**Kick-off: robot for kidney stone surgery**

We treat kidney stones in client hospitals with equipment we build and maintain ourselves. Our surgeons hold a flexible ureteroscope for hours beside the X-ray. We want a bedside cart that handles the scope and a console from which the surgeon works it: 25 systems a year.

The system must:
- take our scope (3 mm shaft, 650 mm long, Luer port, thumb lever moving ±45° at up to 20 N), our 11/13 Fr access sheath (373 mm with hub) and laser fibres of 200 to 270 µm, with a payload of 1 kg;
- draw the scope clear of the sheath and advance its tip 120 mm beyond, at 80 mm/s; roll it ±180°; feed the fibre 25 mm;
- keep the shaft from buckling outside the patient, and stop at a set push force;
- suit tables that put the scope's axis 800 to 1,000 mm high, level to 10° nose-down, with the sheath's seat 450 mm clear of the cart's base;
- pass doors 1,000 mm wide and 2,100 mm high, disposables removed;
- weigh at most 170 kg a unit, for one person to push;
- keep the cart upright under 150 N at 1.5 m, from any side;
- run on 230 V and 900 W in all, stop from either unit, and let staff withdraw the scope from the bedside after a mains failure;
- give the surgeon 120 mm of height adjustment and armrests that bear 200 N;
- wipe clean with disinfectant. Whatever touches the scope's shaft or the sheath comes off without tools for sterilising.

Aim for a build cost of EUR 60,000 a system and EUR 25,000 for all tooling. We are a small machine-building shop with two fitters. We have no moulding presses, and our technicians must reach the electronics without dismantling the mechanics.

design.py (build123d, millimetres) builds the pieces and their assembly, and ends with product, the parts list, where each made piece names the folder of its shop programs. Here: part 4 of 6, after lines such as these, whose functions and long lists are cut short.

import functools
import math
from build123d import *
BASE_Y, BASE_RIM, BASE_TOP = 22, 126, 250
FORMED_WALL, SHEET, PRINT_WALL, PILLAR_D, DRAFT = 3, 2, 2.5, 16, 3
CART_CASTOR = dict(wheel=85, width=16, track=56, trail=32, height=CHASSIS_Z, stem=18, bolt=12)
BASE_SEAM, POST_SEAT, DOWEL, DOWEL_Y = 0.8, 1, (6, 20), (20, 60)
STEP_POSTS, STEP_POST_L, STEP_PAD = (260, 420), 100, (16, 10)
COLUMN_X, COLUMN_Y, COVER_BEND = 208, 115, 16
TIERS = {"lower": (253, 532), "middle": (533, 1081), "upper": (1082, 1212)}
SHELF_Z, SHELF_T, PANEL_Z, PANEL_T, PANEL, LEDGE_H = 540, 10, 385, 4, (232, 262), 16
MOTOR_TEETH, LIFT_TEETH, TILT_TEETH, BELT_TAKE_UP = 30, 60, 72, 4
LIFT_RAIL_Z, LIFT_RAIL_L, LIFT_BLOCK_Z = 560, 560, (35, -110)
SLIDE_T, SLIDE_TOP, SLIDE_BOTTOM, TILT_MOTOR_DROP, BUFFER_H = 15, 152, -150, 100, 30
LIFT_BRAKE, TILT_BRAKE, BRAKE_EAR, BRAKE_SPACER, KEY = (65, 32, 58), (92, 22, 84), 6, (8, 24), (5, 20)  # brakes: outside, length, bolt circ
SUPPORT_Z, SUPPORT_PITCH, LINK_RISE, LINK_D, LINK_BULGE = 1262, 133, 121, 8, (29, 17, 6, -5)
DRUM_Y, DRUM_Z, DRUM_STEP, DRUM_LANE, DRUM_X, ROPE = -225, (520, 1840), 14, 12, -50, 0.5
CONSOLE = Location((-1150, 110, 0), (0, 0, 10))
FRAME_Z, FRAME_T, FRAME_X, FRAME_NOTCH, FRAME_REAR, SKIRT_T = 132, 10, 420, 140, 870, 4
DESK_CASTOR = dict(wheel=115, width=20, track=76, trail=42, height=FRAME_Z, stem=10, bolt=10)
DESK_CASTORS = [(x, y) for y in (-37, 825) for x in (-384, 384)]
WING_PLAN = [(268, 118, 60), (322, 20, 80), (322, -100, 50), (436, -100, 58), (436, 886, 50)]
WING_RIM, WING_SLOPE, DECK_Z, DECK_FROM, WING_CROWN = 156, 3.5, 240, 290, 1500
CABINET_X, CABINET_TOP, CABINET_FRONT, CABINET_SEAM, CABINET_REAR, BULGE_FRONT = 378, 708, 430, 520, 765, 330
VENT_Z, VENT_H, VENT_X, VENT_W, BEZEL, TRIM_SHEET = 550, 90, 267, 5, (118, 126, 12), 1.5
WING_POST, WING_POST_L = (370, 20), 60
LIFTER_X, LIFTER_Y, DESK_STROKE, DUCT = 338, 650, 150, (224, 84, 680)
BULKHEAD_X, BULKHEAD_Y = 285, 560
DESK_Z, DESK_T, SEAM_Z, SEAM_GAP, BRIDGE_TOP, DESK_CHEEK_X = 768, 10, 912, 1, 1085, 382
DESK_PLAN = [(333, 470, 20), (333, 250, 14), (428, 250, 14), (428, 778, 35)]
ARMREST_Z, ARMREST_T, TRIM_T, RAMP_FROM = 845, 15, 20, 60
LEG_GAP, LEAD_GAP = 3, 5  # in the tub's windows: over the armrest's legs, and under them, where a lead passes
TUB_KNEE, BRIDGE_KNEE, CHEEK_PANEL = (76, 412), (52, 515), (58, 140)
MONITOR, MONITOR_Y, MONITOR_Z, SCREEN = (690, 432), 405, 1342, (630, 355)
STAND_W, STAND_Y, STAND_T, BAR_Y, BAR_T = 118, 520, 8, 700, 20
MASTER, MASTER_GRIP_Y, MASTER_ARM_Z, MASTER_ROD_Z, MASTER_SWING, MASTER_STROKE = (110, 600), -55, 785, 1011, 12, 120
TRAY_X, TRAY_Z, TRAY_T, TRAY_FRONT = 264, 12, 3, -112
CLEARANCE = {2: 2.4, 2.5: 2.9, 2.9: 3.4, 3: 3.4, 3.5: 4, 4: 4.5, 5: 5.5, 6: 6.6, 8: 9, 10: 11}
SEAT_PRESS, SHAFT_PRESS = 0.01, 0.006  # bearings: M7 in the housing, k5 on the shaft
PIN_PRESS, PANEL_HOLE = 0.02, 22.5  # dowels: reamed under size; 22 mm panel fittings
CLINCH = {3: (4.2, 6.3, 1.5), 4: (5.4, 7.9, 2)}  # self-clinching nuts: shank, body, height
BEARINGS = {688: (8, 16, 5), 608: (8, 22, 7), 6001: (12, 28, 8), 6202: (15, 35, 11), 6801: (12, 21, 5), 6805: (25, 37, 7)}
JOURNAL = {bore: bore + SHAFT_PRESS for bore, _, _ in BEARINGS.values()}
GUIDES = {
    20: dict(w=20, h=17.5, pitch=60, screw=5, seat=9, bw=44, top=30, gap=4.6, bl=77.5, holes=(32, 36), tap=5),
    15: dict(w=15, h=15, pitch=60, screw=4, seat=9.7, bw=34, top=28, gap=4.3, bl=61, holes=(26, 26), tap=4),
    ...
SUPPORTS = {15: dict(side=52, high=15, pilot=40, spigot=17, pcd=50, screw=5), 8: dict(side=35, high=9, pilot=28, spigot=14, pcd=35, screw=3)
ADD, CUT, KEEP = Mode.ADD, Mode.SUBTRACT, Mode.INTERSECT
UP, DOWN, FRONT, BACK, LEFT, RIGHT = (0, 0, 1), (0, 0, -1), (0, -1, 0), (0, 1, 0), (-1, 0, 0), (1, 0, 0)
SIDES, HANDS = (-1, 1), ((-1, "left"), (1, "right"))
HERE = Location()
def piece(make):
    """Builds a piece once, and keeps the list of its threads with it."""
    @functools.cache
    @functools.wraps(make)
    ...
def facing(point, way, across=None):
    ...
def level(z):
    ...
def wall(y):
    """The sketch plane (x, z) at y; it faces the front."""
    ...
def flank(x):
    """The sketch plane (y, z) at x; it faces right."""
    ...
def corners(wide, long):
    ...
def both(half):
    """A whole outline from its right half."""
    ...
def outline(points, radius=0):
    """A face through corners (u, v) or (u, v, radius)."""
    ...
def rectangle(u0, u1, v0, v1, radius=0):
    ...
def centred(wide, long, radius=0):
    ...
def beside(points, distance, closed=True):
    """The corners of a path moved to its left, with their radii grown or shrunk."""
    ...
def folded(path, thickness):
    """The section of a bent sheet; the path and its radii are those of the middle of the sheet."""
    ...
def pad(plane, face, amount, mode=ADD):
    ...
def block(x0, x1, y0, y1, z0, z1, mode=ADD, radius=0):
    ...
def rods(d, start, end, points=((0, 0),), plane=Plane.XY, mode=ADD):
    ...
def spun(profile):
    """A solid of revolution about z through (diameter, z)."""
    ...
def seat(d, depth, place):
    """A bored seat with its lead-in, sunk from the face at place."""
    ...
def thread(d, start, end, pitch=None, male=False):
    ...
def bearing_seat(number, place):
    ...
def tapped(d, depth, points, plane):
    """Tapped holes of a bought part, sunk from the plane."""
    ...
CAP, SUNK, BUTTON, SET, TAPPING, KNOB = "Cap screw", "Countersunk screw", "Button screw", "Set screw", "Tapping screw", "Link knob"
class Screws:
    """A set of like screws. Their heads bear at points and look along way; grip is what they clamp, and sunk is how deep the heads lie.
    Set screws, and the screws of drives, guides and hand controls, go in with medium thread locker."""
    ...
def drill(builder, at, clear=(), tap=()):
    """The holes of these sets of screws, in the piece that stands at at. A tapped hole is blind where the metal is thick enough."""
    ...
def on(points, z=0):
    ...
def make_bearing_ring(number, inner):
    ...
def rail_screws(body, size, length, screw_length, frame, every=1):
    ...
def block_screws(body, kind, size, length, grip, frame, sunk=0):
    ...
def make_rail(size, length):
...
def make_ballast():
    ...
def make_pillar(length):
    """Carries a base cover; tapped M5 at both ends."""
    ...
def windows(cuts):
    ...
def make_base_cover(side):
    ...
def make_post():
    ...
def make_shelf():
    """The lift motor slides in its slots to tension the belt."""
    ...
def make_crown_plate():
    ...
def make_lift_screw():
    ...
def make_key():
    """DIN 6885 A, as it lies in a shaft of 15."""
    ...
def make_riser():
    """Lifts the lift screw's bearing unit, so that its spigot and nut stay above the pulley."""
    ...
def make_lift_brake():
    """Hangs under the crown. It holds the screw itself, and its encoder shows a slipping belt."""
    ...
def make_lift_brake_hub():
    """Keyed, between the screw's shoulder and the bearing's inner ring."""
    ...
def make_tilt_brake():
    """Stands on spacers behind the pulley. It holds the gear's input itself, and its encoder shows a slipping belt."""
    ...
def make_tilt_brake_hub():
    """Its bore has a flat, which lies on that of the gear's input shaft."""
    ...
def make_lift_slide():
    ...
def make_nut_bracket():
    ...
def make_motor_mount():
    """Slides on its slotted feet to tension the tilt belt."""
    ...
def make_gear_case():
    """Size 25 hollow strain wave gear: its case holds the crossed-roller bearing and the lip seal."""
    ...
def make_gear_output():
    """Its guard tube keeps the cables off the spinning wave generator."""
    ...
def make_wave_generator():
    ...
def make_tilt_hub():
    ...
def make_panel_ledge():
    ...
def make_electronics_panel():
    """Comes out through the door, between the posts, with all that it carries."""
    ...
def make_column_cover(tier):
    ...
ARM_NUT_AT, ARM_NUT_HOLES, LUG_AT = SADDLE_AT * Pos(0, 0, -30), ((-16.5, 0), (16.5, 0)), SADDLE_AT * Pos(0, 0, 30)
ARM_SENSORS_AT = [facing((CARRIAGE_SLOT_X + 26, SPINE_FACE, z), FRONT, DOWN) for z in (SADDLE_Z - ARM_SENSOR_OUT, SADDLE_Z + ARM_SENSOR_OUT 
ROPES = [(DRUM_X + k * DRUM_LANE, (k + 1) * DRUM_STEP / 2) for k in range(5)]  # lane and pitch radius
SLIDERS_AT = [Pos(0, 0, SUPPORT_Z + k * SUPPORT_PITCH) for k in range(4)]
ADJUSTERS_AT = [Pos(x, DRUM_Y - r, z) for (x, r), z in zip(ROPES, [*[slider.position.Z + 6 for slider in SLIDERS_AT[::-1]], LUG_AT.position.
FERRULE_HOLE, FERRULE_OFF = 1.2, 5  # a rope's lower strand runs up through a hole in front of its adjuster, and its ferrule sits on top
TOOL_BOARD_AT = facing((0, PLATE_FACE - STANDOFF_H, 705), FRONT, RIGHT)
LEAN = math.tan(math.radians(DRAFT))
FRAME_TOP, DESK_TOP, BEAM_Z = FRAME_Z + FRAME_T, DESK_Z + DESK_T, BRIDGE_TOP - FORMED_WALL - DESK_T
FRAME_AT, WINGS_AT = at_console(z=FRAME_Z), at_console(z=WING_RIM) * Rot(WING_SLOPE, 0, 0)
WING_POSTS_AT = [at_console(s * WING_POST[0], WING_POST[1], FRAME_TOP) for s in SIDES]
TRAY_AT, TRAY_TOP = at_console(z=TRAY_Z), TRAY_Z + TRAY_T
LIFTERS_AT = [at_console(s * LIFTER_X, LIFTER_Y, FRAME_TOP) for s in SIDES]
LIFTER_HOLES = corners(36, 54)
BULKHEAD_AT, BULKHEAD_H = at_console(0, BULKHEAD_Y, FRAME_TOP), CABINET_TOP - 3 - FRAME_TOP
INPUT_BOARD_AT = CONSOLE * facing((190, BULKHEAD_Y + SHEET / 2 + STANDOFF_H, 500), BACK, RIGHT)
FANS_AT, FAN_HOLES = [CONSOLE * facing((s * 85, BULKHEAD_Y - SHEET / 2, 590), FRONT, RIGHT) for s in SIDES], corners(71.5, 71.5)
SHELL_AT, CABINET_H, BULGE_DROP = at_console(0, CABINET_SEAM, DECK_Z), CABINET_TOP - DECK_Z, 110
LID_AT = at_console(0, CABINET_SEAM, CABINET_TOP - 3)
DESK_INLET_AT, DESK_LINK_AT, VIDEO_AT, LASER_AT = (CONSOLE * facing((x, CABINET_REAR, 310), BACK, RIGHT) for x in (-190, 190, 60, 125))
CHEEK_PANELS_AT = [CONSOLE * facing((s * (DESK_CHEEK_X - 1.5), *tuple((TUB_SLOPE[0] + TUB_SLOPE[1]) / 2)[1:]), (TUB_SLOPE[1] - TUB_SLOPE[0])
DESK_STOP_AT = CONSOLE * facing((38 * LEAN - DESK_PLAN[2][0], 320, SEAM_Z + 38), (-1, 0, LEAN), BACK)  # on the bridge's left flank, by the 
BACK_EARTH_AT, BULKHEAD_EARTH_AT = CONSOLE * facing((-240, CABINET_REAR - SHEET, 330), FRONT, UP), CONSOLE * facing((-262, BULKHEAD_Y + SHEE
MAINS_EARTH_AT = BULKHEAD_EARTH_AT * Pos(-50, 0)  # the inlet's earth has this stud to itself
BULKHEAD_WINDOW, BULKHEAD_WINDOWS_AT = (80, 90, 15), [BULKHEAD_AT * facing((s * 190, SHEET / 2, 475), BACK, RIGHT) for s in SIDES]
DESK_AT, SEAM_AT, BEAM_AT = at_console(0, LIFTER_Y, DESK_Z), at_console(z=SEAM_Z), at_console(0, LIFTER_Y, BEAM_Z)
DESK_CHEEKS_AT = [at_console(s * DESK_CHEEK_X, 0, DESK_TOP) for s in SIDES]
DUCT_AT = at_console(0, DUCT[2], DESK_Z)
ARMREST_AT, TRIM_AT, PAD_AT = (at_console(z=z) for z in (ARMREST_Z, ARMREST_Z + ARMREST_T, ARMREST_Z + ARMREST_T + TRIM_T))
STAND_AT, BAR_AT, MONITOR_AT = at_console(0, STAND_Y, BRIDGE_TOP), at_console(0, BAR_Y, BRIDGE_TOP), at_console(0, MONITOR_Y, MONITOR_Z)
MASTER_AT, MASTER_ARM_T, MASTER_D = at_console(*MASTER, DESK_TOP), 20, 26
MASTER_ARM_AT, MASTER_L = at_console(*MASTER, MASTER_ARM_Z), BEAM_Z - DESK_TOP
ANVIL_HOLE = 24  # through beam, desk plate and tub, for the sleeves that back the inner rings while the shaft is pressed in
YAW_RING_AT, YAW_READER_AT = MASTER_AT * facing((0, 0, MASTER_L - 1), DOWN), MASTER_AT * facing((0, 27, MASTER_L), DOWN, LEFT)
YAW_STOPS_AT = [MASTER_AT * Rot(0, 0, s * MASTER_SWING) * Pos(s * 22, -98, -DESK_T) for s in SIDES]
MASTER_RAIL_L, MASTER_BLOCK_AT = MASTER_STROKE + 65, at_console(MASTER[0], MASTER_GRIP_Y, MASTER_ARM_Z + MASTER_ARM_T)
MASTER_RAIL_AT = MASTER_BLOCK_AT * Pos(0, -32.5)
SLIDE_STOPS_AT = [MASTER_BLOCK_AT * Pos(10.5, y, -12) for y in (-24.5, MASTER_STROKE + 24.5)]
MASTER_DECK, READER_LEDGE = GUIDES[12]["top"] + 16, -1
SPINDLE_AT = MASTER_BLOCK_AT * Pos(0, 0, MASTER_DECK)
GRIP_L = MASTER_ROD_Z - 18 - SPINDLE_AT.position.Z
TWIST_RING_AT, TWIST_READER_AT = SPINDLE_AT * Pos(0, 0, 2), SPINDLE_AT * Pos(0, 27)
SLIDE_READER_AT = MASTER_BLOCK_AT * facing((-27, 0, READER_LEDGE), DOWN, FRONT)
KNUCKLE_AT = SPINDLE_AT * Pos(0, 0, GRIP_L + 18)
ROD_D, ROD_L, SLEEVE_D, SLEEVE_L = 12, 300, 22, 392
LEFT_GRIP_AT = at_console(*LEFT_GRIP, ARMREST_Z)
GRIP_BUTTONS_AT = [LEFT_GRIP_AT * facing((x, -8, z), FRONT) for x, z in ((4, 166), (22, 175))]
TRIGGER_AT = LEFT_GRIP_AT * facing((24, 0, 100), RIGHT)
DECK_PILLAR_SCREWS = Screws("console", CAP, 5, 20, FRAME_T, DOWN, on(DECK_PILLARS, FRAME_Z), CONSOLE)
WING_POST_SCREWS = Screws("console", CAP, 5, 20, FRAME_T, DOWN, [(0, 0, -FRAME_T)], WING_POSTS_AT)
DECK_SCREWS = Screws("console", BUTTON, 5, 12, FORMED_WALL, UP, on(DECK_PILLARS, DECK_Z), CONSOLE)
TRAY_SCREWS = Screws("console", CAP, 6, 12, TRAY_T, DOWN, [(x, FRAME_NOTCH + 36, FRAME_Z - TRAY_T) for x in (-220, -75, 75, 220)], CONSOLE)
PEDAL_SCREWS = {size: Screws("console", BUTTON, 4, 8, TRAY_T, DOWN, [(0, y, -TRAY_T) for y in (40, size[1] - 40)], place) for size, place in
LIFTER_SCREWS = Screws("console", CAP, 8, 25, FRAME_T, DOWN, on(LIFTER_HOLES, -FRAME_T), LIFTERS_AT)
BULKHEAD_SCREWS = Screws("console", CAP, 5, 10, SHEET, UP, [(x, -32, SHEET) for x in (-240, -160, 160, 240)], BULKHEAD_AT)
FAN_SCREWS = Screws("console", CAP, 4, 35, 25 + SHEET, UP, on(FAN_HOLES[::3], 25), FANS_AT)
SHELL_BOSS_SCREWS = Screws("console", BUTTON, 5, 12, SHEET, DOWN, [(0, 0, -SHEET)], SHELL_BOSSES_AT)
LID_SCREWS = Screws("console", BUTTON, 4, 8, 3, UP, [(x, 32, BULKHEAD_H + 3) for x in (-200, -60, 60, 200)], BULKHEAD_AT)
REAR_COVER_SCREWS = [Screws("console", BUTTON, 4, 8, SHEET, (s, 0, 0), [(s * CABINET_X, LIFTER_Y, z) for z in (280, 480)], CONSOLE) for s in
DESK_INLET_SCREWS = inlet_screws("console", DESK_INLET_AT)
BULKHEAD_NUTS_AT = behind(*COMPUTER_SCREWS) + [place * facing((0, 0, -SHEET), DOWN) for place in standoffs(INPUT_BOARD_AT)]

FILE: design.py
CHEEK_PANEL_SCREWS = Screws("desk", TAPPING, 2.9, 6.5, TRIM_SHEET, UP, [(0, -25, TRIM_SHEET)], CHEEK_PANELS_AT)
DESK_SCREWS = Screws("desk", CAP, 8, 25, DESK_T, UP, on(LIFTER_HOLES, DESK_TOP - FRAME_TOP), LIFTERS_AT)
DESK_CHEEK_SCREWS = Screws("desk", SUNK, 6, 25, DESK_T, DOWN, [(0, y, -DESK_T) for y in (450, 540, 640, 735)], DESK_CHEEKS_AT)
TUB_SCREWS = Screws("desk", BUTTON, 4, 10, FORMED_WALL, DOWN, [(x, y, DESK_Z - FORMED_WALL) for x in (-260, 260) for y in (510, 740)], CONSOLE)
DUCT_SCREWS = Screws("desk", TAPPING, 3.5, 19, DESK_T, UP, on(corners(160, 70), DESK_T), DUCT_AT)
ARMREST_SCREWS = Screws("desk", CAP, 6, 30, ARMREST_T, UP, [(0, y, ARMREST_Z + ARMREST_T - DESK_TOP) for y in (308, 345, 400, 440)], DESK_CHEEKS_AT)
BEAM_SCREWS = Screws("desk", SUNK, 6, 25, DESK_T, UP, [(0, y, BEAM_Z + DESK_T - DESK_TOP) for y in (590, 730)], DESK_CHEEKS_AT)
STAND_SCREWS_TOP = Screws("desk", CAP, 6, 20, STAND_T + FORMED_WALL, UP, [(x, y, STAND_T) for x in (-40, 40) for y in (45, 90)], STAND_AT)
BAR_SCREWS = Screws("desk", CAP, 6, 20, 12, UP, [(s * 335, -BAR_T / 2, 12 - FORMED_WALL) for s in SIDES], BAR_AT, 80)
# Stand and bar are clamped on these, not on the bridge's plastic.
SPACER_D, SPACERS_AT = 12, [place * Pos(0, 0, -s.grip) for s in (STAND_SCREWS_TOP, BAR_SCREWS) for place in s.places]
VESA_SCREWS = Screws("desk", CAP, 4, 16, STAND_T, BACK, [(x, STAND_T, MONITOR_Z - BRIDGE_TOP + z) for x, z in corners(100, 100)], STAND_AT)  # VESA 100
MASTER_ARM_SCREW = Screws("master arm", SET, 6, 10, 0, BACK, [(0, 22.5, MASTER_ARM_T / 2)], MASTER_ARM_AT, sunk=5)

YAW_READER_SCREWS = sensor_screws("desk", 12, YAW_READER_AT)
MASTER_RAIL_SCREWS = rail_screws("master arm", 12, MASTER_RAIL_L, 10, MASTER_RAIL_AT, 2)
MASTER_SLIDER_SCREWS = block_screws("master slider", CAP, 12, 10, 6.5, MASTER_BLOCK_AT, 9.5)
MASTER_READER_SCREWS = [sensor_screws("master slider", 12, place) for place in (TWIST_READER_AT, SLIDE_READER_AT)]
KNUCKLE_SCREW = Screws("master slider", BUTTON, 4, 12, 4, UP, [(0, 0, -10)], KNUCKLE_AT, 22)
SPINDLE_FOOT, SPINDLE_FLAT, SPINDLE_SCREW_L = MASTER_DECK - GUIDES[12]["top"], 5, 12
SPINDLE_SCREW = Screws("master slider", SET, 6, SPINDLE_SCREW_L, 0, BACK, [(0, SPINDLE_FLAT + SPINDLE_SCREW_L, -SPINDLE_FOOT / 2)], SPINDLE_AT, sunk=19)
GRIP_PLATE_SCREWS = Screws("desk", CAP, 5, 16, 6, DOWN, [(x, y, -6) for x in (-135, -105) for y in (-22, 22)], LEFT_GRIP_AT)
LEFT_GRIP_SCREWS = Screws("desk", TAPPING, 3.5, 19, 6, DOWN, [(s * 15, 0, -6) for s in SIDES], LEFT_GRIP_AT)


@piece
def make_console_chassis():
    with BuildPart() as chassis:
        with BuildSketch():
            add(outline(both([(272, FRAME_NOTCH, 60), (340, 24, 70), (340, -84, 36), (FRAME_X, -84, 40), (FRAME_X, FRAME_REAR + 4, 30)])))
            for s in SIDES:
                add(outline([(s * x, y) for x, y in ((30, 215), (360, 215), (360, 450), (290, 450), (290, 500), (30, 500))], 22), mode=CUT)
                add(rectangle(*sorted((s * 30, s * 275)), 575, 825, 30), mode=CUT)
        extrude(amount=FRAME_T)
        tapped(DESK_CASTOR["bolt"], FRAME_T, DESK_CASTORS, level(FRAME_T))
        drill(chassis, FRAME_AT, [DECK_PILLAR_SCREWS, WING_POST_SCREWS, LIFTER_SCREWS], [TRAY_SCREWS, BULKHEAD_SCREWS])
    return chassis.part


def rim_height(y):
    return WING_RIM - FRAME_TOP + y * math.tan(math.radians(WING_SLOPE))


@piece
def make_side_skirt():
    with BuildPart() as skirt:
        with BuildSketch(flank(-SKIRT_T / 2)):
            add(outline([(10, 0), (785, 0), (785, rim_height(785) + 6, 4), (10, rim_height(10) + 6, 4)]))
        extrude(amount=SKIRT_T)
    return skirt.part


@piece
def make_fascia():
    with BuildPart() as fascia:
        with BuildSketch(wall(0)):
            add(outline(both([(275, 0), (275, 68, 4)])))
        extrude(amount=SKIRT_T)
    return fascia.part


def wing_form(inset=0, past=0):
    """The console's base cover as a solid, on its sloping rim: a level deck that curves down into two wings."""
    drop = WING_CROWN - math.sqrt(WING_CROWN**2 - 450**2)
    with BuildPart() as form:
        extrude(level(-past) * outline(beside(both(WING_PLAN), inset - past * LEAN)), 110 + past, taper=DRAFT)
        with BuildSketch(Plane(WINGS_AT.inverse() * CONSOLE * Location(flank(-500)))) as crown:
            with BuildLine():
                Polyline((DECK_FROM - 450, DECK_Z - drop), (DECK_FROM - 450, 50), (950, 50), (950, DECK_Z), (DECK_FROM, DECK_Z))
                TangentArc((DECK_FROM, DECK_Z), (DECK_FROM - 450, DECK_Z - drop), tangent=(-1, 0))
            make_face()
            if inset:
                offset(amount=-inset, kind=Kind.INTERSECTION)
        extrude(amount=1000, dir=Plane(WINGS_AT.inverse() * CONSOLE).x_dir, mode=KEEP)
        fillet([e for e in form.edges() if min(v.Z for v in e.vertices()) > 1], 20 - inset)
    return form.part


def wing_windows():
    frame = WINGS_AT.inverse() * CONSOLE
    deck = outline(both([(292, 440, 10), (292, 597, 6), (379, 597, 6), (379, 703, 6), (292, 703, 6), (292, 745, 10)]))
    return [(Plane(frame * Location(level(DECK_Z))), deck, 8), (Plane(frame * facing((0, 120, 174), DOWN, LEFT)), centred(470, 24, 7), 18)]


@piece
def make_wing_cover():
    with BuildPart() as cover:
        add(wing_form())
        add(wing_form(FORMED_WALL, 1), mode=CUT)
        windows(wing_windows())
        drill(cover, WINGS_AT, [DECK_SCREWS])
    return cover.part


TRAY_PATH = [(TRAY_FRONT, TRAY_T / 2), (FRAME_NOTCH, TRAY_T / 2, 4.5), (FRAME_NOTCH, FRAME_Z - TRAY_Z - TRAY_T / 2, 4.5), (FRAME_NOTCH + 52, FRAME_Z - TRAY_Z - TRAY_T / 2)]


@piece
def make_pedal_tray():
    with BuildPart() as tray:
        pad(flank(-TRAY_X), folded(TRAY_PATH, TRAY_T), 2 * TRAY_X)
        pad(wall(FRAME_NOTCH + 5), rectangle(85, 135, 34, 72, 14), 10, CUT)
        drill(tray, TRAY_AT, [TRAY_SCREWS, *PEDAL_SCREWS.values()])
    return tray.part


@piece
def make_tray_gusset():
    rear = FRAME_NOTCH - TRAY_T / 2
    with BuildPart() as gusset:
        with BuildSketch(flank(-TRAY_T / 2)):
            add(outline([(TRAY_FRONT + 8, 0), (rear - 6, 0), (rear, 6), (rear, 100), (rear - 25, 100, 10), (TRAY_FRONT + 8, 8, 3)]))
        extrude(amount=TRAY_T)
    return gusset.part


DIVIDER_PATH = both([(-54, 0.3), (-36, 88, 4.5)])


@piece
def make_pedal_divider():
    with BuildPart() as divider:
        pad(wall(85), folded(DIVIDER_PATH, TRAY_T), 85)
    return divider.part


@piece
def make_pedal_base(wide, long, high):
    with BuildPart() as base:
        block(-wide / 2 + 4, wide / 2 - 4, 4, long, 0, 8, radius=6)
        tapped(4, 7, [(0, 40), (0, long - 40)], Plane((0, 0, 0), x_dir=LEFT, z_dir=DOWN))
        for s in SIDES:
            block(*sorted((s * 20, s * 40)), 6, 18, 8, 9.8)
    return base.part


@piece
def make_pedal_treadle(wide, long, high):
    """Hinged at the heel; its skirts pass the base."""
    with BuildPart() as treadle:
        pad(flank(-wide / 2), outline([(0, 9, 1), (long + 4, 20, 1), (long + 4, high, 3), (0, 14, 2)]), wide)
        pad(flank(3 - wide / 2), outline([(3, 8), (long + 2, 8), (long + 2, high - 3), (20, 13), (20, 10), (3, 10)]), wide - 6, CUT)
    return treadle.part


@piece
def make_lifter_tube():
    high = CABINET_TOP + 5 - FRAME_TOP
    with BuildPart() as tube:
        block(-38, 38, -48, 48, 0, high, radius=6)
        block(-31.2, 31.2, -40.2, 40.2, 200, high, CUT, 4)
        tapped(8, 20, LIFTER_HOLES, Plane.XY.reverse())
        for s in SIDES:
            tapped(4, 6.8, [(0, z - FRAME_TOP) for z in (280, 480)], Plane((s * 38, 0, 0), x_dir=(0, s, 0), z_dir=(s, 0, 0)))
    return tube.part


@piece
def make_lifter_ram():
    high = DESK_Z - FRAME_TOP
    with BuildPart() as ram:
        block(-31, 31, -40, 40, 200, high, radius=4)
        block(-27, 27, -36, 36, 200, high - 25, CUT)
        tapped(8, 20, LIFTER_HOLES, level(high))
    return ram.part


BULKHEAD_PATH = [(-50, SHEET / 2), (0, SHEET / 2, 3), (0, BULKHEAD_H - SHEET / 2, 3), (50, BULKHEAD_H - SHEET / 2)]


@piece
def make_bulkhead():
    with BuildPart() as bulkhead:
        pad(flank(-BULKHEAD_X), folded(BULKHEAD_PATH, SHEET), 2 * BULKHEAD_X)
        for fan in FANS_AT:
            rods(76, -5, 1, plane=Plane(BULKHEAD_AT.inverse() * fan), mode=CUT)
        for window in BULKHEAD_WINDOWS_AT:
            pad(Plane(BULKHEAD_AT.inverse() * window), centred(*BULKHEAD_WINDOW), -SHEET, CUT)
        sheet_holes(CLINCH[3][0], BULKHEAD_AT, BULKHEAD_NUTS_AT)
        sheet_holes(CLINCH[4][0], BULKHEAD_AT, behind(LID_SCREWS))
        sheet_holes(4, BULKHEAD_AT, [BULKHEAD_EARTH_AT, MAINS_EARTH_AT])
        drill(bulkhead, BULKHEAD_AT, [BULKHEAD_SCREWS, SHELL_BOSS_SCREWS, FAN_SCREWS])
    return bulkhead.part


@piece
def make_fan():
    with BuildPart() as fan:
        with BuildSketch():
            RectangleRounded(80, 80, 5)
            Circle(38, mode=CUT)
            Circle(16)
            with PolarLocations(27, 7):
                Rectangle(25, 7, rotation=20)
            with Locations(*FAN_HOLES):
                Circle(CLEARANCE[4] / 2, mode=CUT)
        extrude(amount=25)
    return fan.part


def swept_front(y, flare_from, flare_r, top, inset, past):
    """A side view (y, z) whose upright front at y curves forward under flare_from."""
    low, r = -past, flare_r + inset
    reach = math.sqrt(r * r - (flare_from - low) ** 2)
    toe = (y - flare_r + reach, low)
    turn = math.atan2(flare_from - low, reach)
    corner = (y + inset, flare_from - r * math.tan(turn / 2), r)
    return outline([toe, (past, low), *top, corner])


def shell_form(inset=0, past=0):
    """The cabinet's front as a solid, its rim on y = 0: two flanks that flare into the deck, and a bulge whose top slopes back."""
    flank_y, bulge_y, lean, top = CABINET_FRONT - CABINET_SEAM, BULGE_FRONT - CABINET_SEAM, LEAN, CABINET_H - inset

    def body(plan, view, radius):
        with BuildPart(mode=Mode.PRIVATE) as lump:
            pad(level(-40), outline(both(plan)), CABINET_H + 80)
            pad(flank(-400), view, 800, KEEP)
            sides = [f for f in lump.faces() if abs(f.normal_at().X) > 0.5]
            fillet([e for f in sides for e in f.edges() if e.center().Y < flank_y + 20 and min(v.Z for v in e.vertices()) < top - 20 and e.center().Z > 1 - past], radius - inset)
        return lump.part

    with BuildPart() as form:
        add(body([(CABINET_X - inset - 300 * lean, -300), (CABINET_X - inset + 40 * lean, 40)],
                 swept_front(flank_y, 200, 230, [(past, top + past * lean), (flank_y + inset, top + flank_y * lean)], inset, past), 36))
        fillet([e for e in form.edges() if e.center().Z > top - 4.5 and e.center().Y < -2], 7 - inset)
        shift, knee = inset * math.hypot(1, 0.46), CABINET_H - BULGE_DROP + inset * (1 - math.sqrt(2))
        view = swept_front(bulge_y, 130, 300, [(past, knee + 130 - inset), (bulge_y + 130, knee + 130 - inset), (bulge_y + inset, knee, 45 - inset)], inset, past)
        with BuildPart(mode=Mode.PRIVATE) as bulge:
            add(body([(150 - 46 - shift, bulge_y - 100), (150 + 69 - shift, bulge_y + 150)], view, 30))
            block(-400, 400, -400, flank_y + 10, -40, top - 10, KEEP)
        add(bulge.part)
    return form.part


def slots(count, pitch, long, wide, angle):
    with BuildSketch(mode=Mode.PRIVATE) as field:
        with GridLocations(*((pitch, 1, count, 1) if angle else (1, pitch, 1, count))):
            SlotOverall(long, wide, angle)
    return field.sketch


def shell_windows():
    z, flank_y, bulge_y = VENT_Z - DECK_Z, CABINET_FRONT - CABINET_SEAM, BULGE_FRONT - CABINET_SEAM
    grille = Sketch([Pos(x * 10 + 5 * (row % 2) - 117.5, row * 11 - 22) * Face(Wire.make_circle(3)) for row in range(5) for x in range(24)])
    return [(wall(flank_y), Sketch([f for s in SIDES for f in (Pos(s * VENT_X, z) * slots(8, 11, VENT_H, VENT_W, 90)).faces()]), 8),
            *[(Plane((s * 175, (flank_y + bulge_y) / 2 + 4, z), x_dir=(s, 1.5, 0), z_dir=(1.5 * s, -1, 0)), slots(8, 12, 50, VENT_W, 0), 12) for s in SIDES],
            (Plane((0, bulge_y + 48, CABINET_H - BULGE_DROP + 48), x_dir=RIGHT, z_dir=(0, -1, 1)), grille, 9)]


@piece
def make_cabinet_shell():
    with BuildPart() as shell:
        add(shell_form())
        add(shell_form(FORMED_WALL, 1), mode=CUT)
        windows(shell_windows())
    return shell.part


@piece
def make_vent_bezel():
    wide, high, rim = BEZEL
    with BuildPart() as bezel:
        with BuildSketch():
            RectangleRounded(wide, high, 6)
            RectangleRounded(wide - 2 * rim, high - 2 * rim, 3, mode=CUT)
        extrude(amount=TRIM_SHEET)
    return bezel.part


@piece
def make_cheek_panel():
    with BuildPart() as panel:
        pad(level(0), centred(*CHEEK_PANEL, 6), TRIM_SHEET)
        drill(panel, CHEEK_PANELS_AT[0], [CHEEK_PANEL_SCREWS])
    return panel.part


CABINET_PATH = both([(SHEET / 2 - CABINET_X, 1), (SHEET / 2 - CABINET_X, CABINET_REAR - CABINET_SEAM - SHEET / 2, COVER_BEND + SHEET / 2)])


@piece
def make_cabinet_back():
    rear = CABINET_REAR - CABINET_SEAM
    with BuildPart() as cover:
        pad(level(0), folded(CABINET_PATH, SHEET), CABINET_H)
        for z in (180, 330):
            pad(wall(rear), Pos(0, z) * slots(16, 16, 70, 4, 90), SHEET, CUT)
        sheet_holes(PANEL_HOLE, SHELL_AT, [DESK_LINK_AT, VIDEO_AT, LASER_AT])
        sheet_holes(CLINCH[3][0], SHELL_AT, behind(DESK_INLET_SCREWS))
        sheet_holes(4, SHELL_AT, [BACK_EARTH_AT])
        pad(Plane(SHELL_AT.inverse() * DESK_INLET_AT), centred(*INLET_HOLE, 2), -SHEET, CUT)
        drill(cover, SHELL_AT, REAR_COVER_SCREWS)
    return cover.part


@piece
def make_cabinet_lid():
    half, y = CABINET_X - SHEET - 0.5, LIFTER_Y - CABINET_SEAM
    with BuildPart() as lid:
        with BuildSketch():
            add(outline(both([(half, 1), (half, y - 49), (LIFTER_X - 39, y - 49, 6), (LIFTER_X - 39, y + 49, 6), (half, y + 49), (half, CABINET_REAR - CABINET_SEAM - SHEET - 0.5, COVER_BEND)])))
            with Locations((0, DUCT[2] - CABINET_SEAM)):
                RectangleRounded(DUCT[0] + 3, DUCT[1] + 3, 21, mode=CUT)
        extrude(amount=3)
        drill(lid, LID_AT, [LID_SCREWS])
    return lid.part


@piece
def make_duct():
    deep = DESK_STROKE + 75
    with BuildPart() as duct:
        with BuildSketch():
            RectangleRounded(*DUCT[:2], 20)
            RectangleRounded(DUCT[0] - 5, DUCT[1] - 5, 17.5, mode=CUT)
        extrude(amount=-deep)
        rods(13, -18, 0, corners(160, 70))
        drill(duct, DUCT_AT, tap=[DUCT_SCREWS])
    return duct.part


@piece
def make_desk_plate():
    with BuildPart() as plate:
        with BuildSketch():
            add(outline(both([(351, 488 - LIFTER_Y, 12), (351, 425 - LIFTER_Y, 8), (410, 425 - LIFTER_Y, 8), (410, 760 - LIFTER_Y, 22)])))
            add(rectangle(-68, 68, DUCT[2] - LIFTER_Y - 28, DUCT[2] - LIFTER_Y + 28, 15), mode=CUT)
            for x0, x1 in ((-240, -125), (165, 240)):
                add(rectangle(x0, x1, -130, 80, 20), mode=CUT)
            add(rectangle(-100, 45, -130, -35, 20), mode=CUT)
        extrude(amount=DESK_T)
        bearing_seat(6001, DESK_AT.inverse() * MASTER_AT)
        rods(ANVIL_HOLE, -DESK_T, 0, plane=Plane(DESK_AT.inverse() * MASTER_AT), mode=CUT)
        for stop in YAW_STOPS_AT:
            rods(10 - PIN_PRESS, 0, DESK_T, plane=Plane(DESK_AT.inverse() * stop), mode=CUT)
        drill(plate, DESK_AT, [DESK_SCREWS, DESK_CHEEK_SCREWS, DUCT_SCREWS], [TUB_SCREWS])
    return plate.part


@piece
def make_desk_cheek():
    rest, top = ARMREST_Z - DESK_TOP, BEAM_Z - DESK_TOP
    with BuildPart() as cheek:
        with BuildSketch(flank(-7.5)):
            add(outline([(430, 0), (755, 0), (755, top), (565, top), (520, rest, 25), (272, rest), (272, rest - 12, 4)]))
            add(outline([(570, 45), (720, 45), (720, top - 45), (600, top - 45)], 20), mode=CUT)
        extrude(amount=15)
        drill(cheek, DESK_CHEEKS_AT[0], tap=[DESK_CHEEK_SCREWS, ARMREST_SCREWS, BEAM_SCREWS])
    return cheek.part


@piece
def make_top_beam():
    with BuildPart() as beam:
        with BuildSketch():
            add(rectangle(-400, 400, 548 - LIFTER_Y, 752 - LIFTER_Y, 16))
            for x0, x1 in ((-310, -90), (165, 310)):
                add(rectangle(x0, x1, -70, 70, 20), mode=CUT)
            add(rectangle(-55, 120, 5, 70, 20), mode=CUT)
        extrude(amount=DESK_T)
        bearing_seat(6001, facing((MASTER[0], MASTER[1] - LIFTER_Y, 0), DOWN))
        rods(ANVIL_HOLE, 0, DESK_T, [(MASTER[0], MASTER[1] - LIFTER_Y)], mode=CUT)
        drill(beam, BEAM_AT, [BEAM_SCREWS], [STAND_SCREWS_TOP, BAR_SCREWS, YAW_READER_SCREWS])
    return beam.part


def desk_form(upper, inset=0, past=0):
    """The bridge above the desk's seam, or the tub below it, as a solid: two cheeks whose fronts slope, and the part between them."""
    way = 1 if upper else -1
    high = BRIDGE_TOP - SEAM_Z if upper else SEAM_Z - DESK_Z + FORMED_WALL
    front, knee = DESK_PLAN[1][1], BRIDGE_KNEE if upper else TUB_KNEE
    slope = (high - knee[0]) / (knee[1] - front)
    crest = [(front - 20, -40), (900, -40), (900, high), (knee[1], high, 90 if upper else 30), (front - 20, knee[0] - 20 * slope)]
    with BuildPart() as form:
        extrude(level(-way * past) * outline(beside(both(DESK_PLAN), inset - past * LEAN)), high + past + 5, dir=(0, 0, way), taper=DRAFT)
        pad(flank(-500), outline([(y, way * z, r) for y, z, r in beside(crest, inset)]), 1000, KEEP)
        roof = [f for f in form.faces() if way * f.normal_at().Z > 0.3]
        fillet([e for e in form.edges() if sum(any(e.is_same(g) for g in f.edges()) for f in roof) == 1], 8 - inset)
    return form.part


def desk_windows(upper):
    def front(x, y, z):
        """Square to the rear wall, on which the cover lies to be routed."""
        return Plane((x, y + abs(z - SEAM_Z) * LEAN, z - SEAM_Z), x_dir=RIGHT, z_dir=(0, -1, -LEAN if upper else LEAN))

    if upper:
        return [(front(MASTER[0], DESK_PLAN[0][1], MASTER_ROD_Z), centred(270, 26, 8), 12), (level(BRIDGE_TOP - SEAM_Z), rectangle(-20, 20, 660, 676, 7), 8)]
    holes = [Pos(s * LIFTER_X, LIFTER_Y) * rectangle(-33, 33, -42, 42, 6) for s in SIDES] + [Pos(0, DUCT[2]) * rectangle(-114, 114, -44, 44, 21)]
    holes.append(Pos(-MASTER[0], MASTER[1]) * centred(ANVIL_HOLE, ANVIL_HOLE, 6))
    return [(Plane((0, 0, DESK_Z - SEAM_Z), x_dir=LEFT, z_dir=DOWN), Sketch(holes), 6), (front(MASTER[0], DESK_PLAN[0][1], MASTER_ARM_Z + 16.5), centred(120, 39, 6), 12),
            (front(0, DESK_PLAN[1][1], ARMREST_Z + (ARMREST_T + LEG_GAP - LEAD_GAP) / 2), Sketch([Pos(s * 381, 0) * centred(66, ARMREST_T + LEG_GAP + LEAD_GAP, 3.5) for s in SIDES]), 12)]


@piece
def make_desk_cover(upper):
    with BuildPart() as cover:
        add(desk_form(upper))
        add(desk_form(upper, FORMED_WALL, 1), mode=CUT)
        block(-500, 500, 0, 900, -SEAM_GAP / 2, SEAM_GAP / 2, CUT)
        windows(desk_windows(upper))
        if upper:
            for d, place in ((PANEL_HOLE, DESK_STOP_AT * Pos(0, 0, -FORMED_WALL)), *[(SPACER_D + 0.5, spacer) for spacer in SPACERS_AT]):
                rods(d, -1, FORMED_WALL + 1, plane=Plane(SEAM_AT.inverse() * place), mode=CUT)
        else:
            drill(cover, SEAM_AT, [TUB_SCREWS], [CHEEK_PANEL_SCREWS])
    return cover.part


ARMREST_END = DESK_PLAN[1][1] - 1
ARMREST_OUTER = [(424, ARMREST_END), (424, 150, 300), (340, -262, 48)]
ARMREST_INNER = [(122, -204, 20), (150, -140, 40), (312, -85, 60), (337, ARMREST_END)]


@piece
def make_armrest_plate():
    with BuildPart() as plate:
        with BuildSketch():
            add(outline(both([*ARMREST_INNER, (352, ARMREST_END), (352, 460, 6), (410, 460, 6), (410, ARMREST_END), *ARMREST_OUTER])))
        extrude(amount=ARMREST_T)
        drill(plate, ARMREST_AT, [ARMREST_SCREWS], [GRIP_PLATE_SCREWS])
    return plate.part


@piece
def make_armrest_trim():
    with BuildPart() as trim:
        with BuildSketch():
            add(outline(both([*ARMREST_INNER, *ARMREST_OUTER])))
        extrude(amount=TRIM_T)
    return trim.part


def cushion(side):
    """A wedge of skinned foam with drafted sides."""
    plan = [(128, -258, 22), (338, -258, 46), (402, RAMP_FROM - 1, 16), (326, RAMP_FROM - 1, 16), (312, -90, 60), (152, -144, 36)]
    with BuildPart() as foam:
        extrude(outline(plan), 70, dir=UP, taper=3)
        split(bisect_by=Plane((0, -258, 20), z_dir=(0, -0.11, 1)), keep=Keep.BOTTOM)
        fillet(foam.faces().filter_by(GeomType.PLANE).sort_by(SortBy.AREA).filter_by(lambda f: f.normal_at().Z > 0.9)[-1].edges(), 9)
    return foam.part if side > 0 else foam.part.mirror(Plane.YZ)


@piece
def make_arm_pad(side):
    with BuildPart() as arm_pad:
        add(cushion(side))
    return arm_pad.part


@piece
def make_arm_ramp(side):
    plan = [(324, RAMP_FROM, 5), (405, RAMP_FROM, 5), (424, 160, 200), (424, ARMREST_END, 5), (337, ARMREST_END, 5)]
    with BuildPart() as ramp:
        for inset, mode in ((0, ADD), (PRINT_WALL, CUT)):
            with BuildPart(mode=Mode.PRIVATE) as body:
                pad(level(0), outline([(side * x, y, r) for x, y, r in beside(plan, inset)]), 100)
                pad(flank(-500), outline([(0, 0), (300, 0), (300, 86 - inset), (205, 84 - inset, 200), (0, 44 - inset)]), 1000, KEEP)
            add(body.part, mode=mode)
    return ramp.part


STAND_PATH = [(STAND_T / 2, MONITOR_Z - BRIDGE_TOP + 65), (STAND_T / 2, STAND_T / 2, 15 + STAND_T / 2), (110, STAND_T / 2)]


@piece
def make_monitor_stand():
    with BuildPart() as stand:
        pad(flank(-STAND_W / 2), folded(STAND_PATH, STAND_T), STAND_W)
        for half, z0, z1 in ((42, 40, 58), (30, 78, 170)):  # the lower window stands clear of the bend
            pad(wall(STAND_T), rectangle(-half, half, z0, z1, 6), STAND_T, CUT)
        drill(stand, STAND_AT, [STAND_SCREWS_TOP, VESA_SCREWS])
    return stand.part


@piece
def make_spacer(outside, bore, length):
    with BuildPart() as spacer:
        add(spun([(bore, 0), (outside, 0), (outside, length), (bore, length)]))
    return spacer.part


@piece
def make_monitor():
    back = STAND_Y - MONITOR_Y
    with BuildPart() as monitor:
        pad(wall(24), centred(*MONITOR, 18), 24)
        fillet(monitor.edges().group_by(Axis.Y)[0], 5)
        extrude(wall(24) * centred(560, 350, 70), back - 24, dir=BACK, taper=35)
        pad(wall(3), centred(SCREEN[0] + 2, SCREEN[1] + 2, 1), 3, CUT)
        tapped(4, 10, corners(100, 100), Plane((0, back, 0), x_dir=RIGHT, z_dir=BACK))
    return monitor.part


@piece
def make_screen():
    with BuildPart() as screen:
        block(-SCREEN[0] / 2, SCREEN[0] / 2, 1, 3, -SCREEN[1] / 2, SCREEN[1] / 2)
    return screen.part


@piece
def make_rear_bar():
    with BuildPart() as bar:
        with BuildSketch(wall(0)):
            add(outline(both([(398, 0), (368, 84, 14)])))
            add(rectangle(-300, 300, 24, 60, 8), mode=CUT)
        extrude(amount=BAR_T)
        drill(bar, BAR_AT, [BAR_SCREWS])
    return bar.part


def shaft_end(seat_length):
    """From the tip inward: journal, shoulder for the inner ring, and the seat of the arm or the scale ring."""
    return [(0, -8), (11, -8), (JOURNAL[12], -7.5), (JOURNAL[12], 0), (16, 0), (16, 1), (24, 1), (24.97, 1.5), (24.97, seat_length), (MASTER_D, seat_length)]


MASTER_PROFILE = shaft_end(MASTER_ARM_Z + MASTER_ARM_T - DESK_TOP) + [(d, MASTER_L - z) for d, z in shaft_end(8)[::-1]]


@piece
def make_master_shaft():
    with BuildPart() as shaft:
        add(spun(MASTER_PROFILE))
        tapped(8, MASTER_D, [(0, MASTER_ROD_Z - DESK_TOP)], wall(-MASTER_D / 2))
    return shaft.part


@piece
def make_master_arm():
    reach = MASTER_GRIP_Y - MASTER[1] - 42
    with BuildPart() as arm:
        with BuildSketch():
            add(outline(both([(17, reach, 4), (17, -50, 30), (24, -25, 30), (24, 24, 16)])))
            with Locations((0, -300)):
                SlotOverall(340, 16, 90, mode=CUT)
        extrude(amount=MASTER_ARM_T)
        seat(25, MASTER_ARM_T, Pos(0, 0, MASTER_ARM_T))
        for stop in SLIDE_STOPS_AT:
            rods(4 - PIN_PRESS, -8, 12, plane=Plane(MASTER_ARM_AT.inverse() * stop), mode=CUT)
        drill(arm, MASTER_ARM_AT, tap=[MASTER_ARM_SCREW, MASTER_RAIL_SCREWS])
    return arm.part


@piece
def make_scale_tape():
    with BuildPart() as tape:
        block(-18.4, -17, -20, MASTER_STROKE + 20, -10, 0)
    return tape.part


@piece
def make_master_slider():
    with BuildPart() as slider:
        with BuildSketch(level(MASTER_DECK)):
            RectangleRounded(92, 72, 5)
        extrude(amount=-MASTER_DECK - MASTER_ARM_T)
        block(-41, 41, -36, 36, -MASTER_ARM_T, READER_LEDGE, CUT)
        block(-21, 41, -36, 36, READER_LEDGE, GUIDES[12]["top"], CUT)
        rods(12, GUIDES[12]["top"], MASTER_DECK, mode=CUT)
        screw_z, thread_from = MASTER_DECK - SPINDLE_FOOT / 2, SPINDLE_FLAT + SPINDLE_SCREW_L + 1
        rods(8, -36, -thread_from, [(0, screw_z)], wall(0), CUT)
        rods(6, -thread_from, 0, [(0, screw_z)], wall(0), CUT)
        thread(6, (0, thread_from, screw_z), (0, 5, screw_z))
        drill(slider, MASTER_BLOCK_AT, [MASTER_SLIDER_SCREWS], MASTER_READER_SCREWS)
    return slider.part


SPINDLE_D, GRIP_BORE, GRIP_SEAT, WIRE_SLOT_W, WIRE_SLOT_FLOOR = 14, 18, BEARINGS[6801][1] - SEAT_PRESS, 1.5, 4.8
SPINDLE_PROFILE = [(0, -SPINDLE_FOOT), (11, -SPINDLE_FOOT), (11.98, 0.5 - SPINDLE_FOOT), (11.98, 0), (JOURNAL[12], 1), (JOURNAL[12], 7), (SPINDLE_D, 7), (SPINDLE_D, GRIP_L - 6), (JOURNAL[12], GRIP_L - 6),
                   (JOURNAL[12], GRIP_L + 3.5), (11, GRIP_L + 4), (0, GRIP_L + 4)]
GRIP_PROFILE = [(22, 2), (24, 2), (24.97, 2.5), (24.97, 9), (30, 9), (34, 30), (34, GRIP_L - 50), (28, GRIP_L - 2), (26, GRIP_L - 1), (22, GRIP_L - 1), (GRIP_SEAT, GRIP_L - 1.5),
                (GRIP_SEAT, GRIP_L - 6), (GRIP_BORE, GRIP_L - 6), (GRIP_BORE, 7), (GRIP_SEAT, 7), (GRIP_SEAT, 2.5)]


@piece
def make_grip_spindle():
    """Its foot stands in a reamed bore, on the guide block; a set screw on its flat turns the slot toward the knuckle's channel. The jog wheel's leads pass under both bearings in that slot."""
    with BuildPart() as spindle:
        add(spun(SPINDLE_PROFILE))
        with BuildSketch(wall(WIRE_SLOT_FLOOR)):
            SlotCenterPoint((0, GRIP_L), (0, 1), WIRE_SLOT_W)
        extrude(amount=-SPINDLE_D / 2, mode=CUT)
        block(-6, 6, SPINDLE_FLAT, 7, -SPINDLE_FOOT / 2 - 4, -SPINDLE_FOOT / 2 + 4, CUT)
        drill(spindle, SPINDLE_AT, tap=[KNUCKLE_SCREW])
    return spindle.part


@piece
def make_master_grip():
    with BuildPart() as grip:
        add(spun(GRIP_PROFILE))
    return grip.part


@piece
def make_knuckle():
    with BuildPart() as knuckle:
        pad(flank(-15), outline([(-20, -18, 4), (44, -18, 4), (44, 12, 10), (-20, 12, 10)]), 30)
        fillet([e for e in knuckle.edges() if abs(e.center().X) > 14], 3)
        rods(14.6, -19, -18)
        rods(12.2, -19, -14, mode=CUT)
        rods(12.2, -44, 20, plane=wall(0), mode=CUT)
        rods(8.2, 11, 15, [(14, -2)], flank(0), CUT)
        pad(level(-19), outline([(-1.5, 4.5), (1.5, 4.5), (12, 12), (12, 16), (8, 16), (-1.5, 11)]), 5.5, CUT)
        block(8, 12, 12, 16, -18, -2, CUT)
        drill(knuckle, KNUCKLE_AT, [KNUCKLE_SCREW])
    return knuckle.part


@piece
def make_jog_wheel():
    with BuildPart() as wheel:
        with BuildSketch(level(0.5)):
            Circle(12)
            with PolarLocations(12.3, 24):
                Circle(0.9, mode=CUT)
        extrude(amount=8)
        rods(8.1, -4, 0.5)
    return wheel.part


@piece
def make_master_rod():
    with BuildPart() as rod:
        rods(ROD_D, 0, ROD_L)
    return rod.part


@piece
def make_master_sleeve():
    with BuildPart() as sleeve:
        rods(SLEEVE_D, 0, SLEEVE_L)
        add(spun([(0, SLEEVE_L), (12.5, SLEEVE_L), (12.5, SLEEVE_L - 160), (0, SLEEVE_L - 163.75)]), mode=CUT)
        add(spun([(0, 0), (8, 0), (8, 23), (6.75, 23), (6.75, 27), (0, 29)]), mode=CUT)
        thread(8, (0, 0, 0), (0, 0, 23))
    return sleeve.part


@piece
def make_stud():
    with BuildPart() as stud:
        rods(8, -40, 0)
    return stud.part


@piece
def make_grip_plate():
    with BuildPart() as plate:
        with BuildSketch():
            add(outline([(-147, -34, 8), (32, -34, 30), (32, 34, 30), (-147, 34, 8)]))
            Circle(5.5, mode=CUT)
        extrude(amount=-6)
        drill(plate, LEFT_GRIP_AT, [GRIP_PLATE_SCREWS, LEFT_GRIP_SCREWS])
    return plate.part

@piece
def make_left_grip():
    """A fixed stick whose head leans inward and carries the tool buttons."""
    with BuildPart() as grip:
        for z, x, y, half_x, half_y in ((0, 0, 0, 24, 24), (45, 0, 0, 23, 23), (90, 1, 0, 24, 23), (125, 5, 3, 25, 22), (160, 13, 9, 29, 22), (182, 17, 13, 26, 20), (195, 19, 15, 17, 13), (199, 19, 15, 8, 6)):
            with BuildSketch(level(z)):
                with Locations((x, y)):
                    Ellipse(half_x, half_y)
        loft()
        rods(11, -3, 172, [(0, 0)], Plane((0, 0, 0), z_dir=(12, 9, 172)), CUT)
        block(1, 25, -2, 14, 150, 176, CUT)
        for place in (*GRIP_BUTTONS_AT, TRIGGER_AT):
            rods(12.2, -6, 12, plane=Plane(LEFT_GRIP_AT.inverse() * place), mode=CUT)
            rods(5, -20, 0, plane=Plane(LEFT_GRIP_AT.inverse() * place), mode=CUT)
        drill(grip, LEFT_GRIP_AT, tap=[LEFT_GRIP_SCREWS])
    return grip.part


@piece
def make_desk_switch():
    """A round rocker under the right armrest, which raises and lowers the desk while it is held."""
    with BuildPart() as switch:
        add(spun([(0, 0), (34, 0), (34, 10), (28, 10), (28, 17), (24, 19), (0, 19)]))
    return switch.part


@piece
def make_button(high):
    with BuildPart() as button:
        add(spun([(0, -6), (12.1, -6), (12.1, high - 2), (9, high), (0, high)]))
    return button.part


# ================================================================ cables, order and joints: helpers
COPIES = {"Apron": 2, "Ballast plate": 3, "Base pillar": 4, "Cart castor stem": 4, "Cart castor fork": 4, "Cart castor wheels": 4, "Cart castor cap": 8, "Post": 2,
          "Lift rail": 2, "Lift block": 4, "Servo 200": 2, "Servo 200 rotor": 2, "Motor pulley": 2, "Lift motor nut": 4, "Lift buffer": 2, "Limit sensor": 4, "Panel ledge": 2,
          "Panel bush": 2, "Servo drive": 3, "Standoff": 12, "Light strip": 2, "LED bar": 3, "Slot seal": 2, "Mains inlet": 2, "Link socket": 2, "Stop button": 2,
          "Ring nut": 7, "Inlet nut": 4, "Earth stud": 8, "Earth terminal": 9, "Earth nut": 8, "Arm block": 2, "Arm buffer": 2, "Rope adjuster": 5, "Stepped drum": 2,
          "Drum stand": 2, "Bearing 688 outer": 4, "Bearing 688 inner": 4, "Support block": 4, "Support slider": 4, "Lip nut": 8, "Carriage lip": 2, "Support lip": 2,
          "Cap lip": 2, "Thumb screw": 3, "Bearing 6805 outer": 2, "Bearing 6805 inner": 2, "Encoder ring": 3, "Encoder head": 4, "Small drive": 2, "Tool block": 2,
          "Tool motor": 2, "Lead nut": 2, "Tool housing": 2, "Side skirt": 2, "Fascia": 2, "Console castor stem": 4, "Console castor fork": 4, "Console castor wheels": 4,
          "Console castor cap": 8, "Deck pillar": 4, "Tray gusset": 2, "Lifting column": 2, "Lifting ram": 2, "Fan": 2, "Fan nut": 4, "Bulkhead nut": 10, "Lid nut": 4,
          "Bulkhead bush": 2, "Shell boss": 4, "Desk cheek": 2, "Spacer": 6, "Bearing 6001 outer": 2, "Bearing 6001 inner": 2, "Yaw stop pin": 2, "Slide stop pin": 2,
          "Bearing 6801 outer": 2, "Bearing 6801 inner": 2, "Tool button": 2, "Step post": 4, "Wing post": 2, "Step pad": 6, "Post dowel": 4, "Rail dowel": 3, "Brake spacer": 4,
          "Carriage seal": 2, "Support seal": 2, "Cap seal": 2, "Screw collar": 2, "Fibre insert": 2, "Fibre knob": 2, "Capillary tube": 2, "Vent bezel": 2, "Cheek panel": 2}


def copies(*names):
    """A name without a number stands for all its copies."""
    return [copy for n in names for copy in ([n] if n[0] == "@" or n.rpartition("-")[2].isdigit() else [f"{n}-{k + 1}" for k in range(COPIES.get(n, 1))])]


def spot(frame, *point):
    return [round(v, 3) for v in (frame * Pos(*point)).position]


def aim(frame, way=UP):
    return [round(v, 5) for v in (frame * Pos(*way)).position - frame.position]


def put(names, way=UP, travel=60, frame=HERE):
    return {"put": copies(*names.split(", ")), "from": aim(frame, way), "travel": travel}


def fix(*sets):
    return [{"put": s.copies, "from": list(s.way), "travel": s.length + s.sunk + 5} for s in sets]


def group(name, steps, way, travel, frame=HERE):
    return [{"group": name, "steps": steps}, put(f"@{name}", way, travel, frame)]


def bearing(number, k, frame, way):
    return put(f"Bearing {number} outer-{k}, Bearing {number} inner-{k}", way, 20, frame)


def wound(name):
    """A closed belt is laid over its pulleys while they stand slack"""
    return {"put": copies(name), "in_place": "wound"}


def joined(kind, *pairs):
    """Each copy of the first name is joined to the second; lists of equal length pair up."""
    out = []
    for first, second in pairs:
        a, b = copies(*first.split(", ")), copies(*second.split(", "))
        out += [[x, b[k % len(b)], kind] for k, x in enumerate(a)]
    return out


def joint(name, kind, on_body, frame, way=UP, span=None, moves=None, **more):
    return {"name": name, "type": kind, "on": on_body, "moves": moves or name, "at": spot(frame, 0, 0, 0), "axis": aim(frame, way), **({"range": span} if span else {}), **more}


def cable(d, body, *route, frame=HERE, finish="black rubber"):
    """A cable through corner points, which it rounds; a point's fourth number is its own radius, and a name among them starts the points of that body."""
    points, radii = [], []
    for item in route:
        if isinstance(item, str):
            body = item
        else:
            points.append((body, Vector(spot(frame, *item[:3]))))
            radii.append(item[3] if len(item) > 3 else 3.4 * d)
    through = [(*points[0], points[1][1] - points[0][1])]
    for (_, a), (body, corner), (_, b), radius in zip(points, points[1:], points[2:], radii[1:]):
        into, out = (corner - a).normalized(), (b - corner).normalized()
        run = max(radius * math.tan(math.radians(into.get_angle(out)) / 2), d)
        through += [(body, corner - into * run, into), (body, corner + out * run, out)]
    through.append((*points[-1], points[-1][1] - points[-2][1]))
    return {"d": d, "finish": finish, "through": [[body, [round(v, 2) for v in p], [round(v, 4) for v in way.normalized()]] for body, p, way in through]}


def plug(board, socket, rise, pin=(0, 0)):
    """The end of a cable at a board's socket: its pads, and the point above them where it turns. pin is a lead's place in the socket."""
    return [spot(board, socket[0] + pin[0], socket[1] + pin[1], z) for z in (BOARD_T + 0.4, rise)]


def rope(k):
    """Wire rope in three lengths: from its adjuster to the upper drum, on to the lower one, and back to its ferrule's seat.
    Each end has a ferrule in its drum and lies three turns round the lane; the turns are not drawn"""
    (x, r), body = ROPES[k], f"support {4 - k}" if k < 4 else "carriage"
    z, grip = (SLIDERS_AT[3 - k].position.Z, 4) if k < 4 else (LUG_AT.position.Z + 2, 2)
    turns = [(drum, step, math.radians(start + step)) for drum, start in ((2, 0), (1, 180)) for step in range(0, 181, 45)]
    loop = [[f"drum {drum}" if step == 90 else "arm", [x, DRUM_Y - r * math.cos(a), DRUM_Z[drum - 1] + r * math.sin(a)], [0, math.sin(a), math.cos(a)]] for drum, step, a in turns]
    holes = [("support 1", SUPPORT_Z - grip) if k < 4 else (body, z - grip), (body, z + grip)]
    loop = [[body, [x, DRUM_Y - r, ADJUSTERS_AT[k].position.Z + 2], UP], *loop, *[[name, [x, DRUM_Y - r - FERRULE_OFF, high], UP] for name, high in holes]]
    return [{"d": ROPE, "finish": "steel", "through": length} for length in (loop[:4], loop[3:9], loop[8:])]


def made(folder, material, finish, part):
    return {"folder": folder, "material": material, "finish": finish, **({"threads": part.threads} if part.threads else {})}


def bought(name, material, finish, grams, part, **more):
    return {"bought": name, "material": material, "finish": finish, "grams": grams, **({"threads": part.threads} if part.threads else {}), **more}


WHITE, BLACK, ALU = "#e4e5ea paint", "#141518 paint", "aluminium"
DARK, PALE, OPAL = "#1b1c20 plastic", "#e4e5ea plastic", "#ffffff plastic"

if __name__ == "__main__":
    assembly = Compound(children=[
        # --- cart
        CHASSIS_AT * make_cart_chassis(),  # Cart chassis-1
        *[at * make_apron() for at in APRONS_AT],  # Apron
        CHASSIS_AT * make_belly_pan(),  # Belly pan-1
        *[at * make_ballast() for at in BALLAST_AT],  # Ballast plate
        *[Pos(*p, BASE_RIM) * make_pillar(BASE_PILLAR_L) for p in BASE_PILLARS],  # Base pillar
        *[at * make_pillar(STEP_POST_L) for at in STEP_POSTS_AT],  # Step post
        *[at * make_buffer(*STEP_PAD, 5) for at in [post * Pos(0, 0, high) for posts, high in ((STEP_POSTS_AT, STEP_POST_L), (WING_POSTS_AT, WING_POST_L)) for post in posts]],  # Step pad
        BASE_AT * make_base_cover(-1),  # Left base cover-1
        BASE_AT * make_base_cover(1),  # Right base cover-1
        *[at * make_castor_stem(False) for at in CART_FORKS],  # Cart castor stem
        *[at * make_castor_fork(False) for at in CART_FORKS],  # Cart castor fork
        *[at * make_castor_wheels(False) for at in axles(CART_FORKS, CART_CASTOR)],  # Cart castor wheels
        *[at * make_castor_cap(False) for at in axles(CART_FORKS, CART_CASTOR, SIDES)],  # Cart castor cap
        *[at * make_post() for at in POSTS_AT],  # Post
        *[at * make_dowel(*DOWEL) for at in POST_DOWELS_AT],  # Post dowel
        SHELF_AT * make_shelf(),  # Shelf-1
        CROWN_AT * make_crown_plate(),  # Crown plate-1
        *[at * make_rail(20, LIFT_RAIL_L) for at in LIFT_RAILS_AT],  # Lift rail
        *[at * make_guide_block(20) for at in LIFT_BLOCKS_AT],  # Lift block
        LIFT_SCREW_AT * make_lift_screw(),  # Lift screw-1
        LIFT_NUT_AT * make_ball_nut(20, 36, 41, 58, 10, 44, CLEARANCE[6], LIFT_NUT_HOLES),  # Lift nut-1
        LIFT_SCREW_AT * make_riser(),  # Support riser-1
        LIFT_SUPPORT_AT * make_support_unit(15),  # Lift support-1
        LIFT_SUPPORT_AT * make_support_races(15),  # Lift support races-1
        LIFT_SUPPORT_AT * Pos(0, 0, -SUPPORTS[15]["spigot"] - 6.5) * make_lock_nut(15, 1, 23, 6.5),  # Lift lock nut-1
        LIFT_BEARING_AT * make_bearing_ring(6202, False),  # Bearing 6202 outer-1
        LIFT_BEARING_AT * make_bearing_ring(6202, True),  # Bearing 6202 inner-1
        LIFT_BRAKE_AT * make_lift_brake(),  # Lift brake-1
        LIFT_BRAKE_AT * make_lift_brake_hub(),  # Lift brake hub-1
        LIFT_KEY_AT * make_key(),  # Brake key-1
        *[at * make_servo(200) for at in [LIFT_MOTOR_AT, TILT_MOTOR_AT]],  # Servo 200
        *[at * make_motor_shaft(14, 30, 30) for at in [LIFT_MOTOR_AT, TILT_MOTOR_AT]],  # Servo 200 rotor
        *[at * make_pulley(MOTOR_TEETH, 14, PULLEY_W, 4) for at in [LIFT_PINION_AT, TILT_PINION_AT]],  # Motor pulley
        *[LIFT_MOTOR_AT * Pos(*hole, SHELF_T) * make_hex_nut(5, 8, 4.7, 1.5) for hole in LIFT_MOTOR_HOLES],  # Lift motor nut
        LIFT_PULLEY_AT * make_pulley(LIFT_TEETH, 12, PULLEY_W, 4),  # Lift pulley-1
        LIFT_BELT_AT * make_belt(LIFT_TEETH, MOTOR_TEETH, LIFT_SPAN.length, BELT_W),  # Lift belt-1
        *[at * make_buffer(20, BUFFER_H, 6) for at in LIFT_BUFFERS_AT],  # Lift buffer
        *[at * make_sensor() for at in LIFT_SENSORS_AT + ARM_SENSORS_AT],  # Limit sensor
        PIVOT * make_lift_slide(),  # Lift slide-1
        LIFT_NUT_AT * make_nut_bracket(),  # Nut bracket-1
        MOUNT_AT * make_motor_mount(),  # Tilt motor mount-1
        GEAR_AT * make_gear_case(),  # Tilt gear case-1
        GEAR_AT * make_gear_output(),  # Tilt gear output-1
        GEAR_AT * make_wave_generator(),  # Wave generator-1
        TILT_PULLEY_AT * make_pulley(TILT_TEETH, 38, PULLEY_W, 4),  # Tilt pulley-1
        TILT_BELT_AT * make_belt(MOTOR_TEETH, TILT_TEETH, TILT_MOTOR_DROP, BELT_W),  # Tilt belt-1
        TILT_BRAKE_AT * make_tilt_brake(),  # Tilt brake-1
        TILT_BRAKE_AT * make_tilt_brake_hub(),  # Tilt brake hub-1
        *[TILT_BRAKE_AT * Pos(*hole, -BRAKE_SPACER[1]) * make_spacer(BRAKE_SPACER[0], 4.3, BRAKE_SPACER[1]) for hole in TILT_BRAKE_HOLES],  # Brake spacer
        FLANGE_AT * make_tilt_hub(),  # Tilt hub-1
        *[at * make_panel_ledge() for at in LEDGES_AT],  # Panel ledge
        PANEL_AT * make_electronics_panel(),  # Electronics panel-1
        *[at * make_window_bush(*PANEL_WINDOW, PANEL_T) for at in PANEL_WINDOWS_AT],  # Panel bush
        CLIPS_AT[0] * make_cable_clip(10),  # Left cable clip-1
        CLIPS_AT[1] * make_cable_clip(7),  # Right cable clip-1
        SUPPLY_48_AT * make_unit(*SUPPLY_48),  # Supply 48 V-1
        SUPPLY_24_AT * make_unit(*SUPPLY_24),  # Supply 24 V-1
        *[at * make_unit(*DRIVE) for at in DRIVES_AT],  # Servo drive
        RELAY_AT * make_unit(*RELAY),  # Safety relay-1
        BATTERY_AT * make_unit(*BATTERY),  # Backup battery-1
        POWER_BOARD_AT * make_board(),  # Power board-1
        *[at * make_standoff() for at in standoffs(POWER_BOARD_AT) + standoffs(TOOL_BOARD_AT) + standoffs(INPUT_BOARD_AT)],  # Standoff
        Pos(0, 0, TIERS["lower"][0]) * make_column_cover("lower"),  # Lower column cover-1
        Pos(0, 0, TIERS["middle"][0]) * make_column_cover("middle"),  # Middle column cover-1
        Pos(0, 0, TIERS["upper"][0]) * make_column_cover("upper"),  # Upper column cover-1
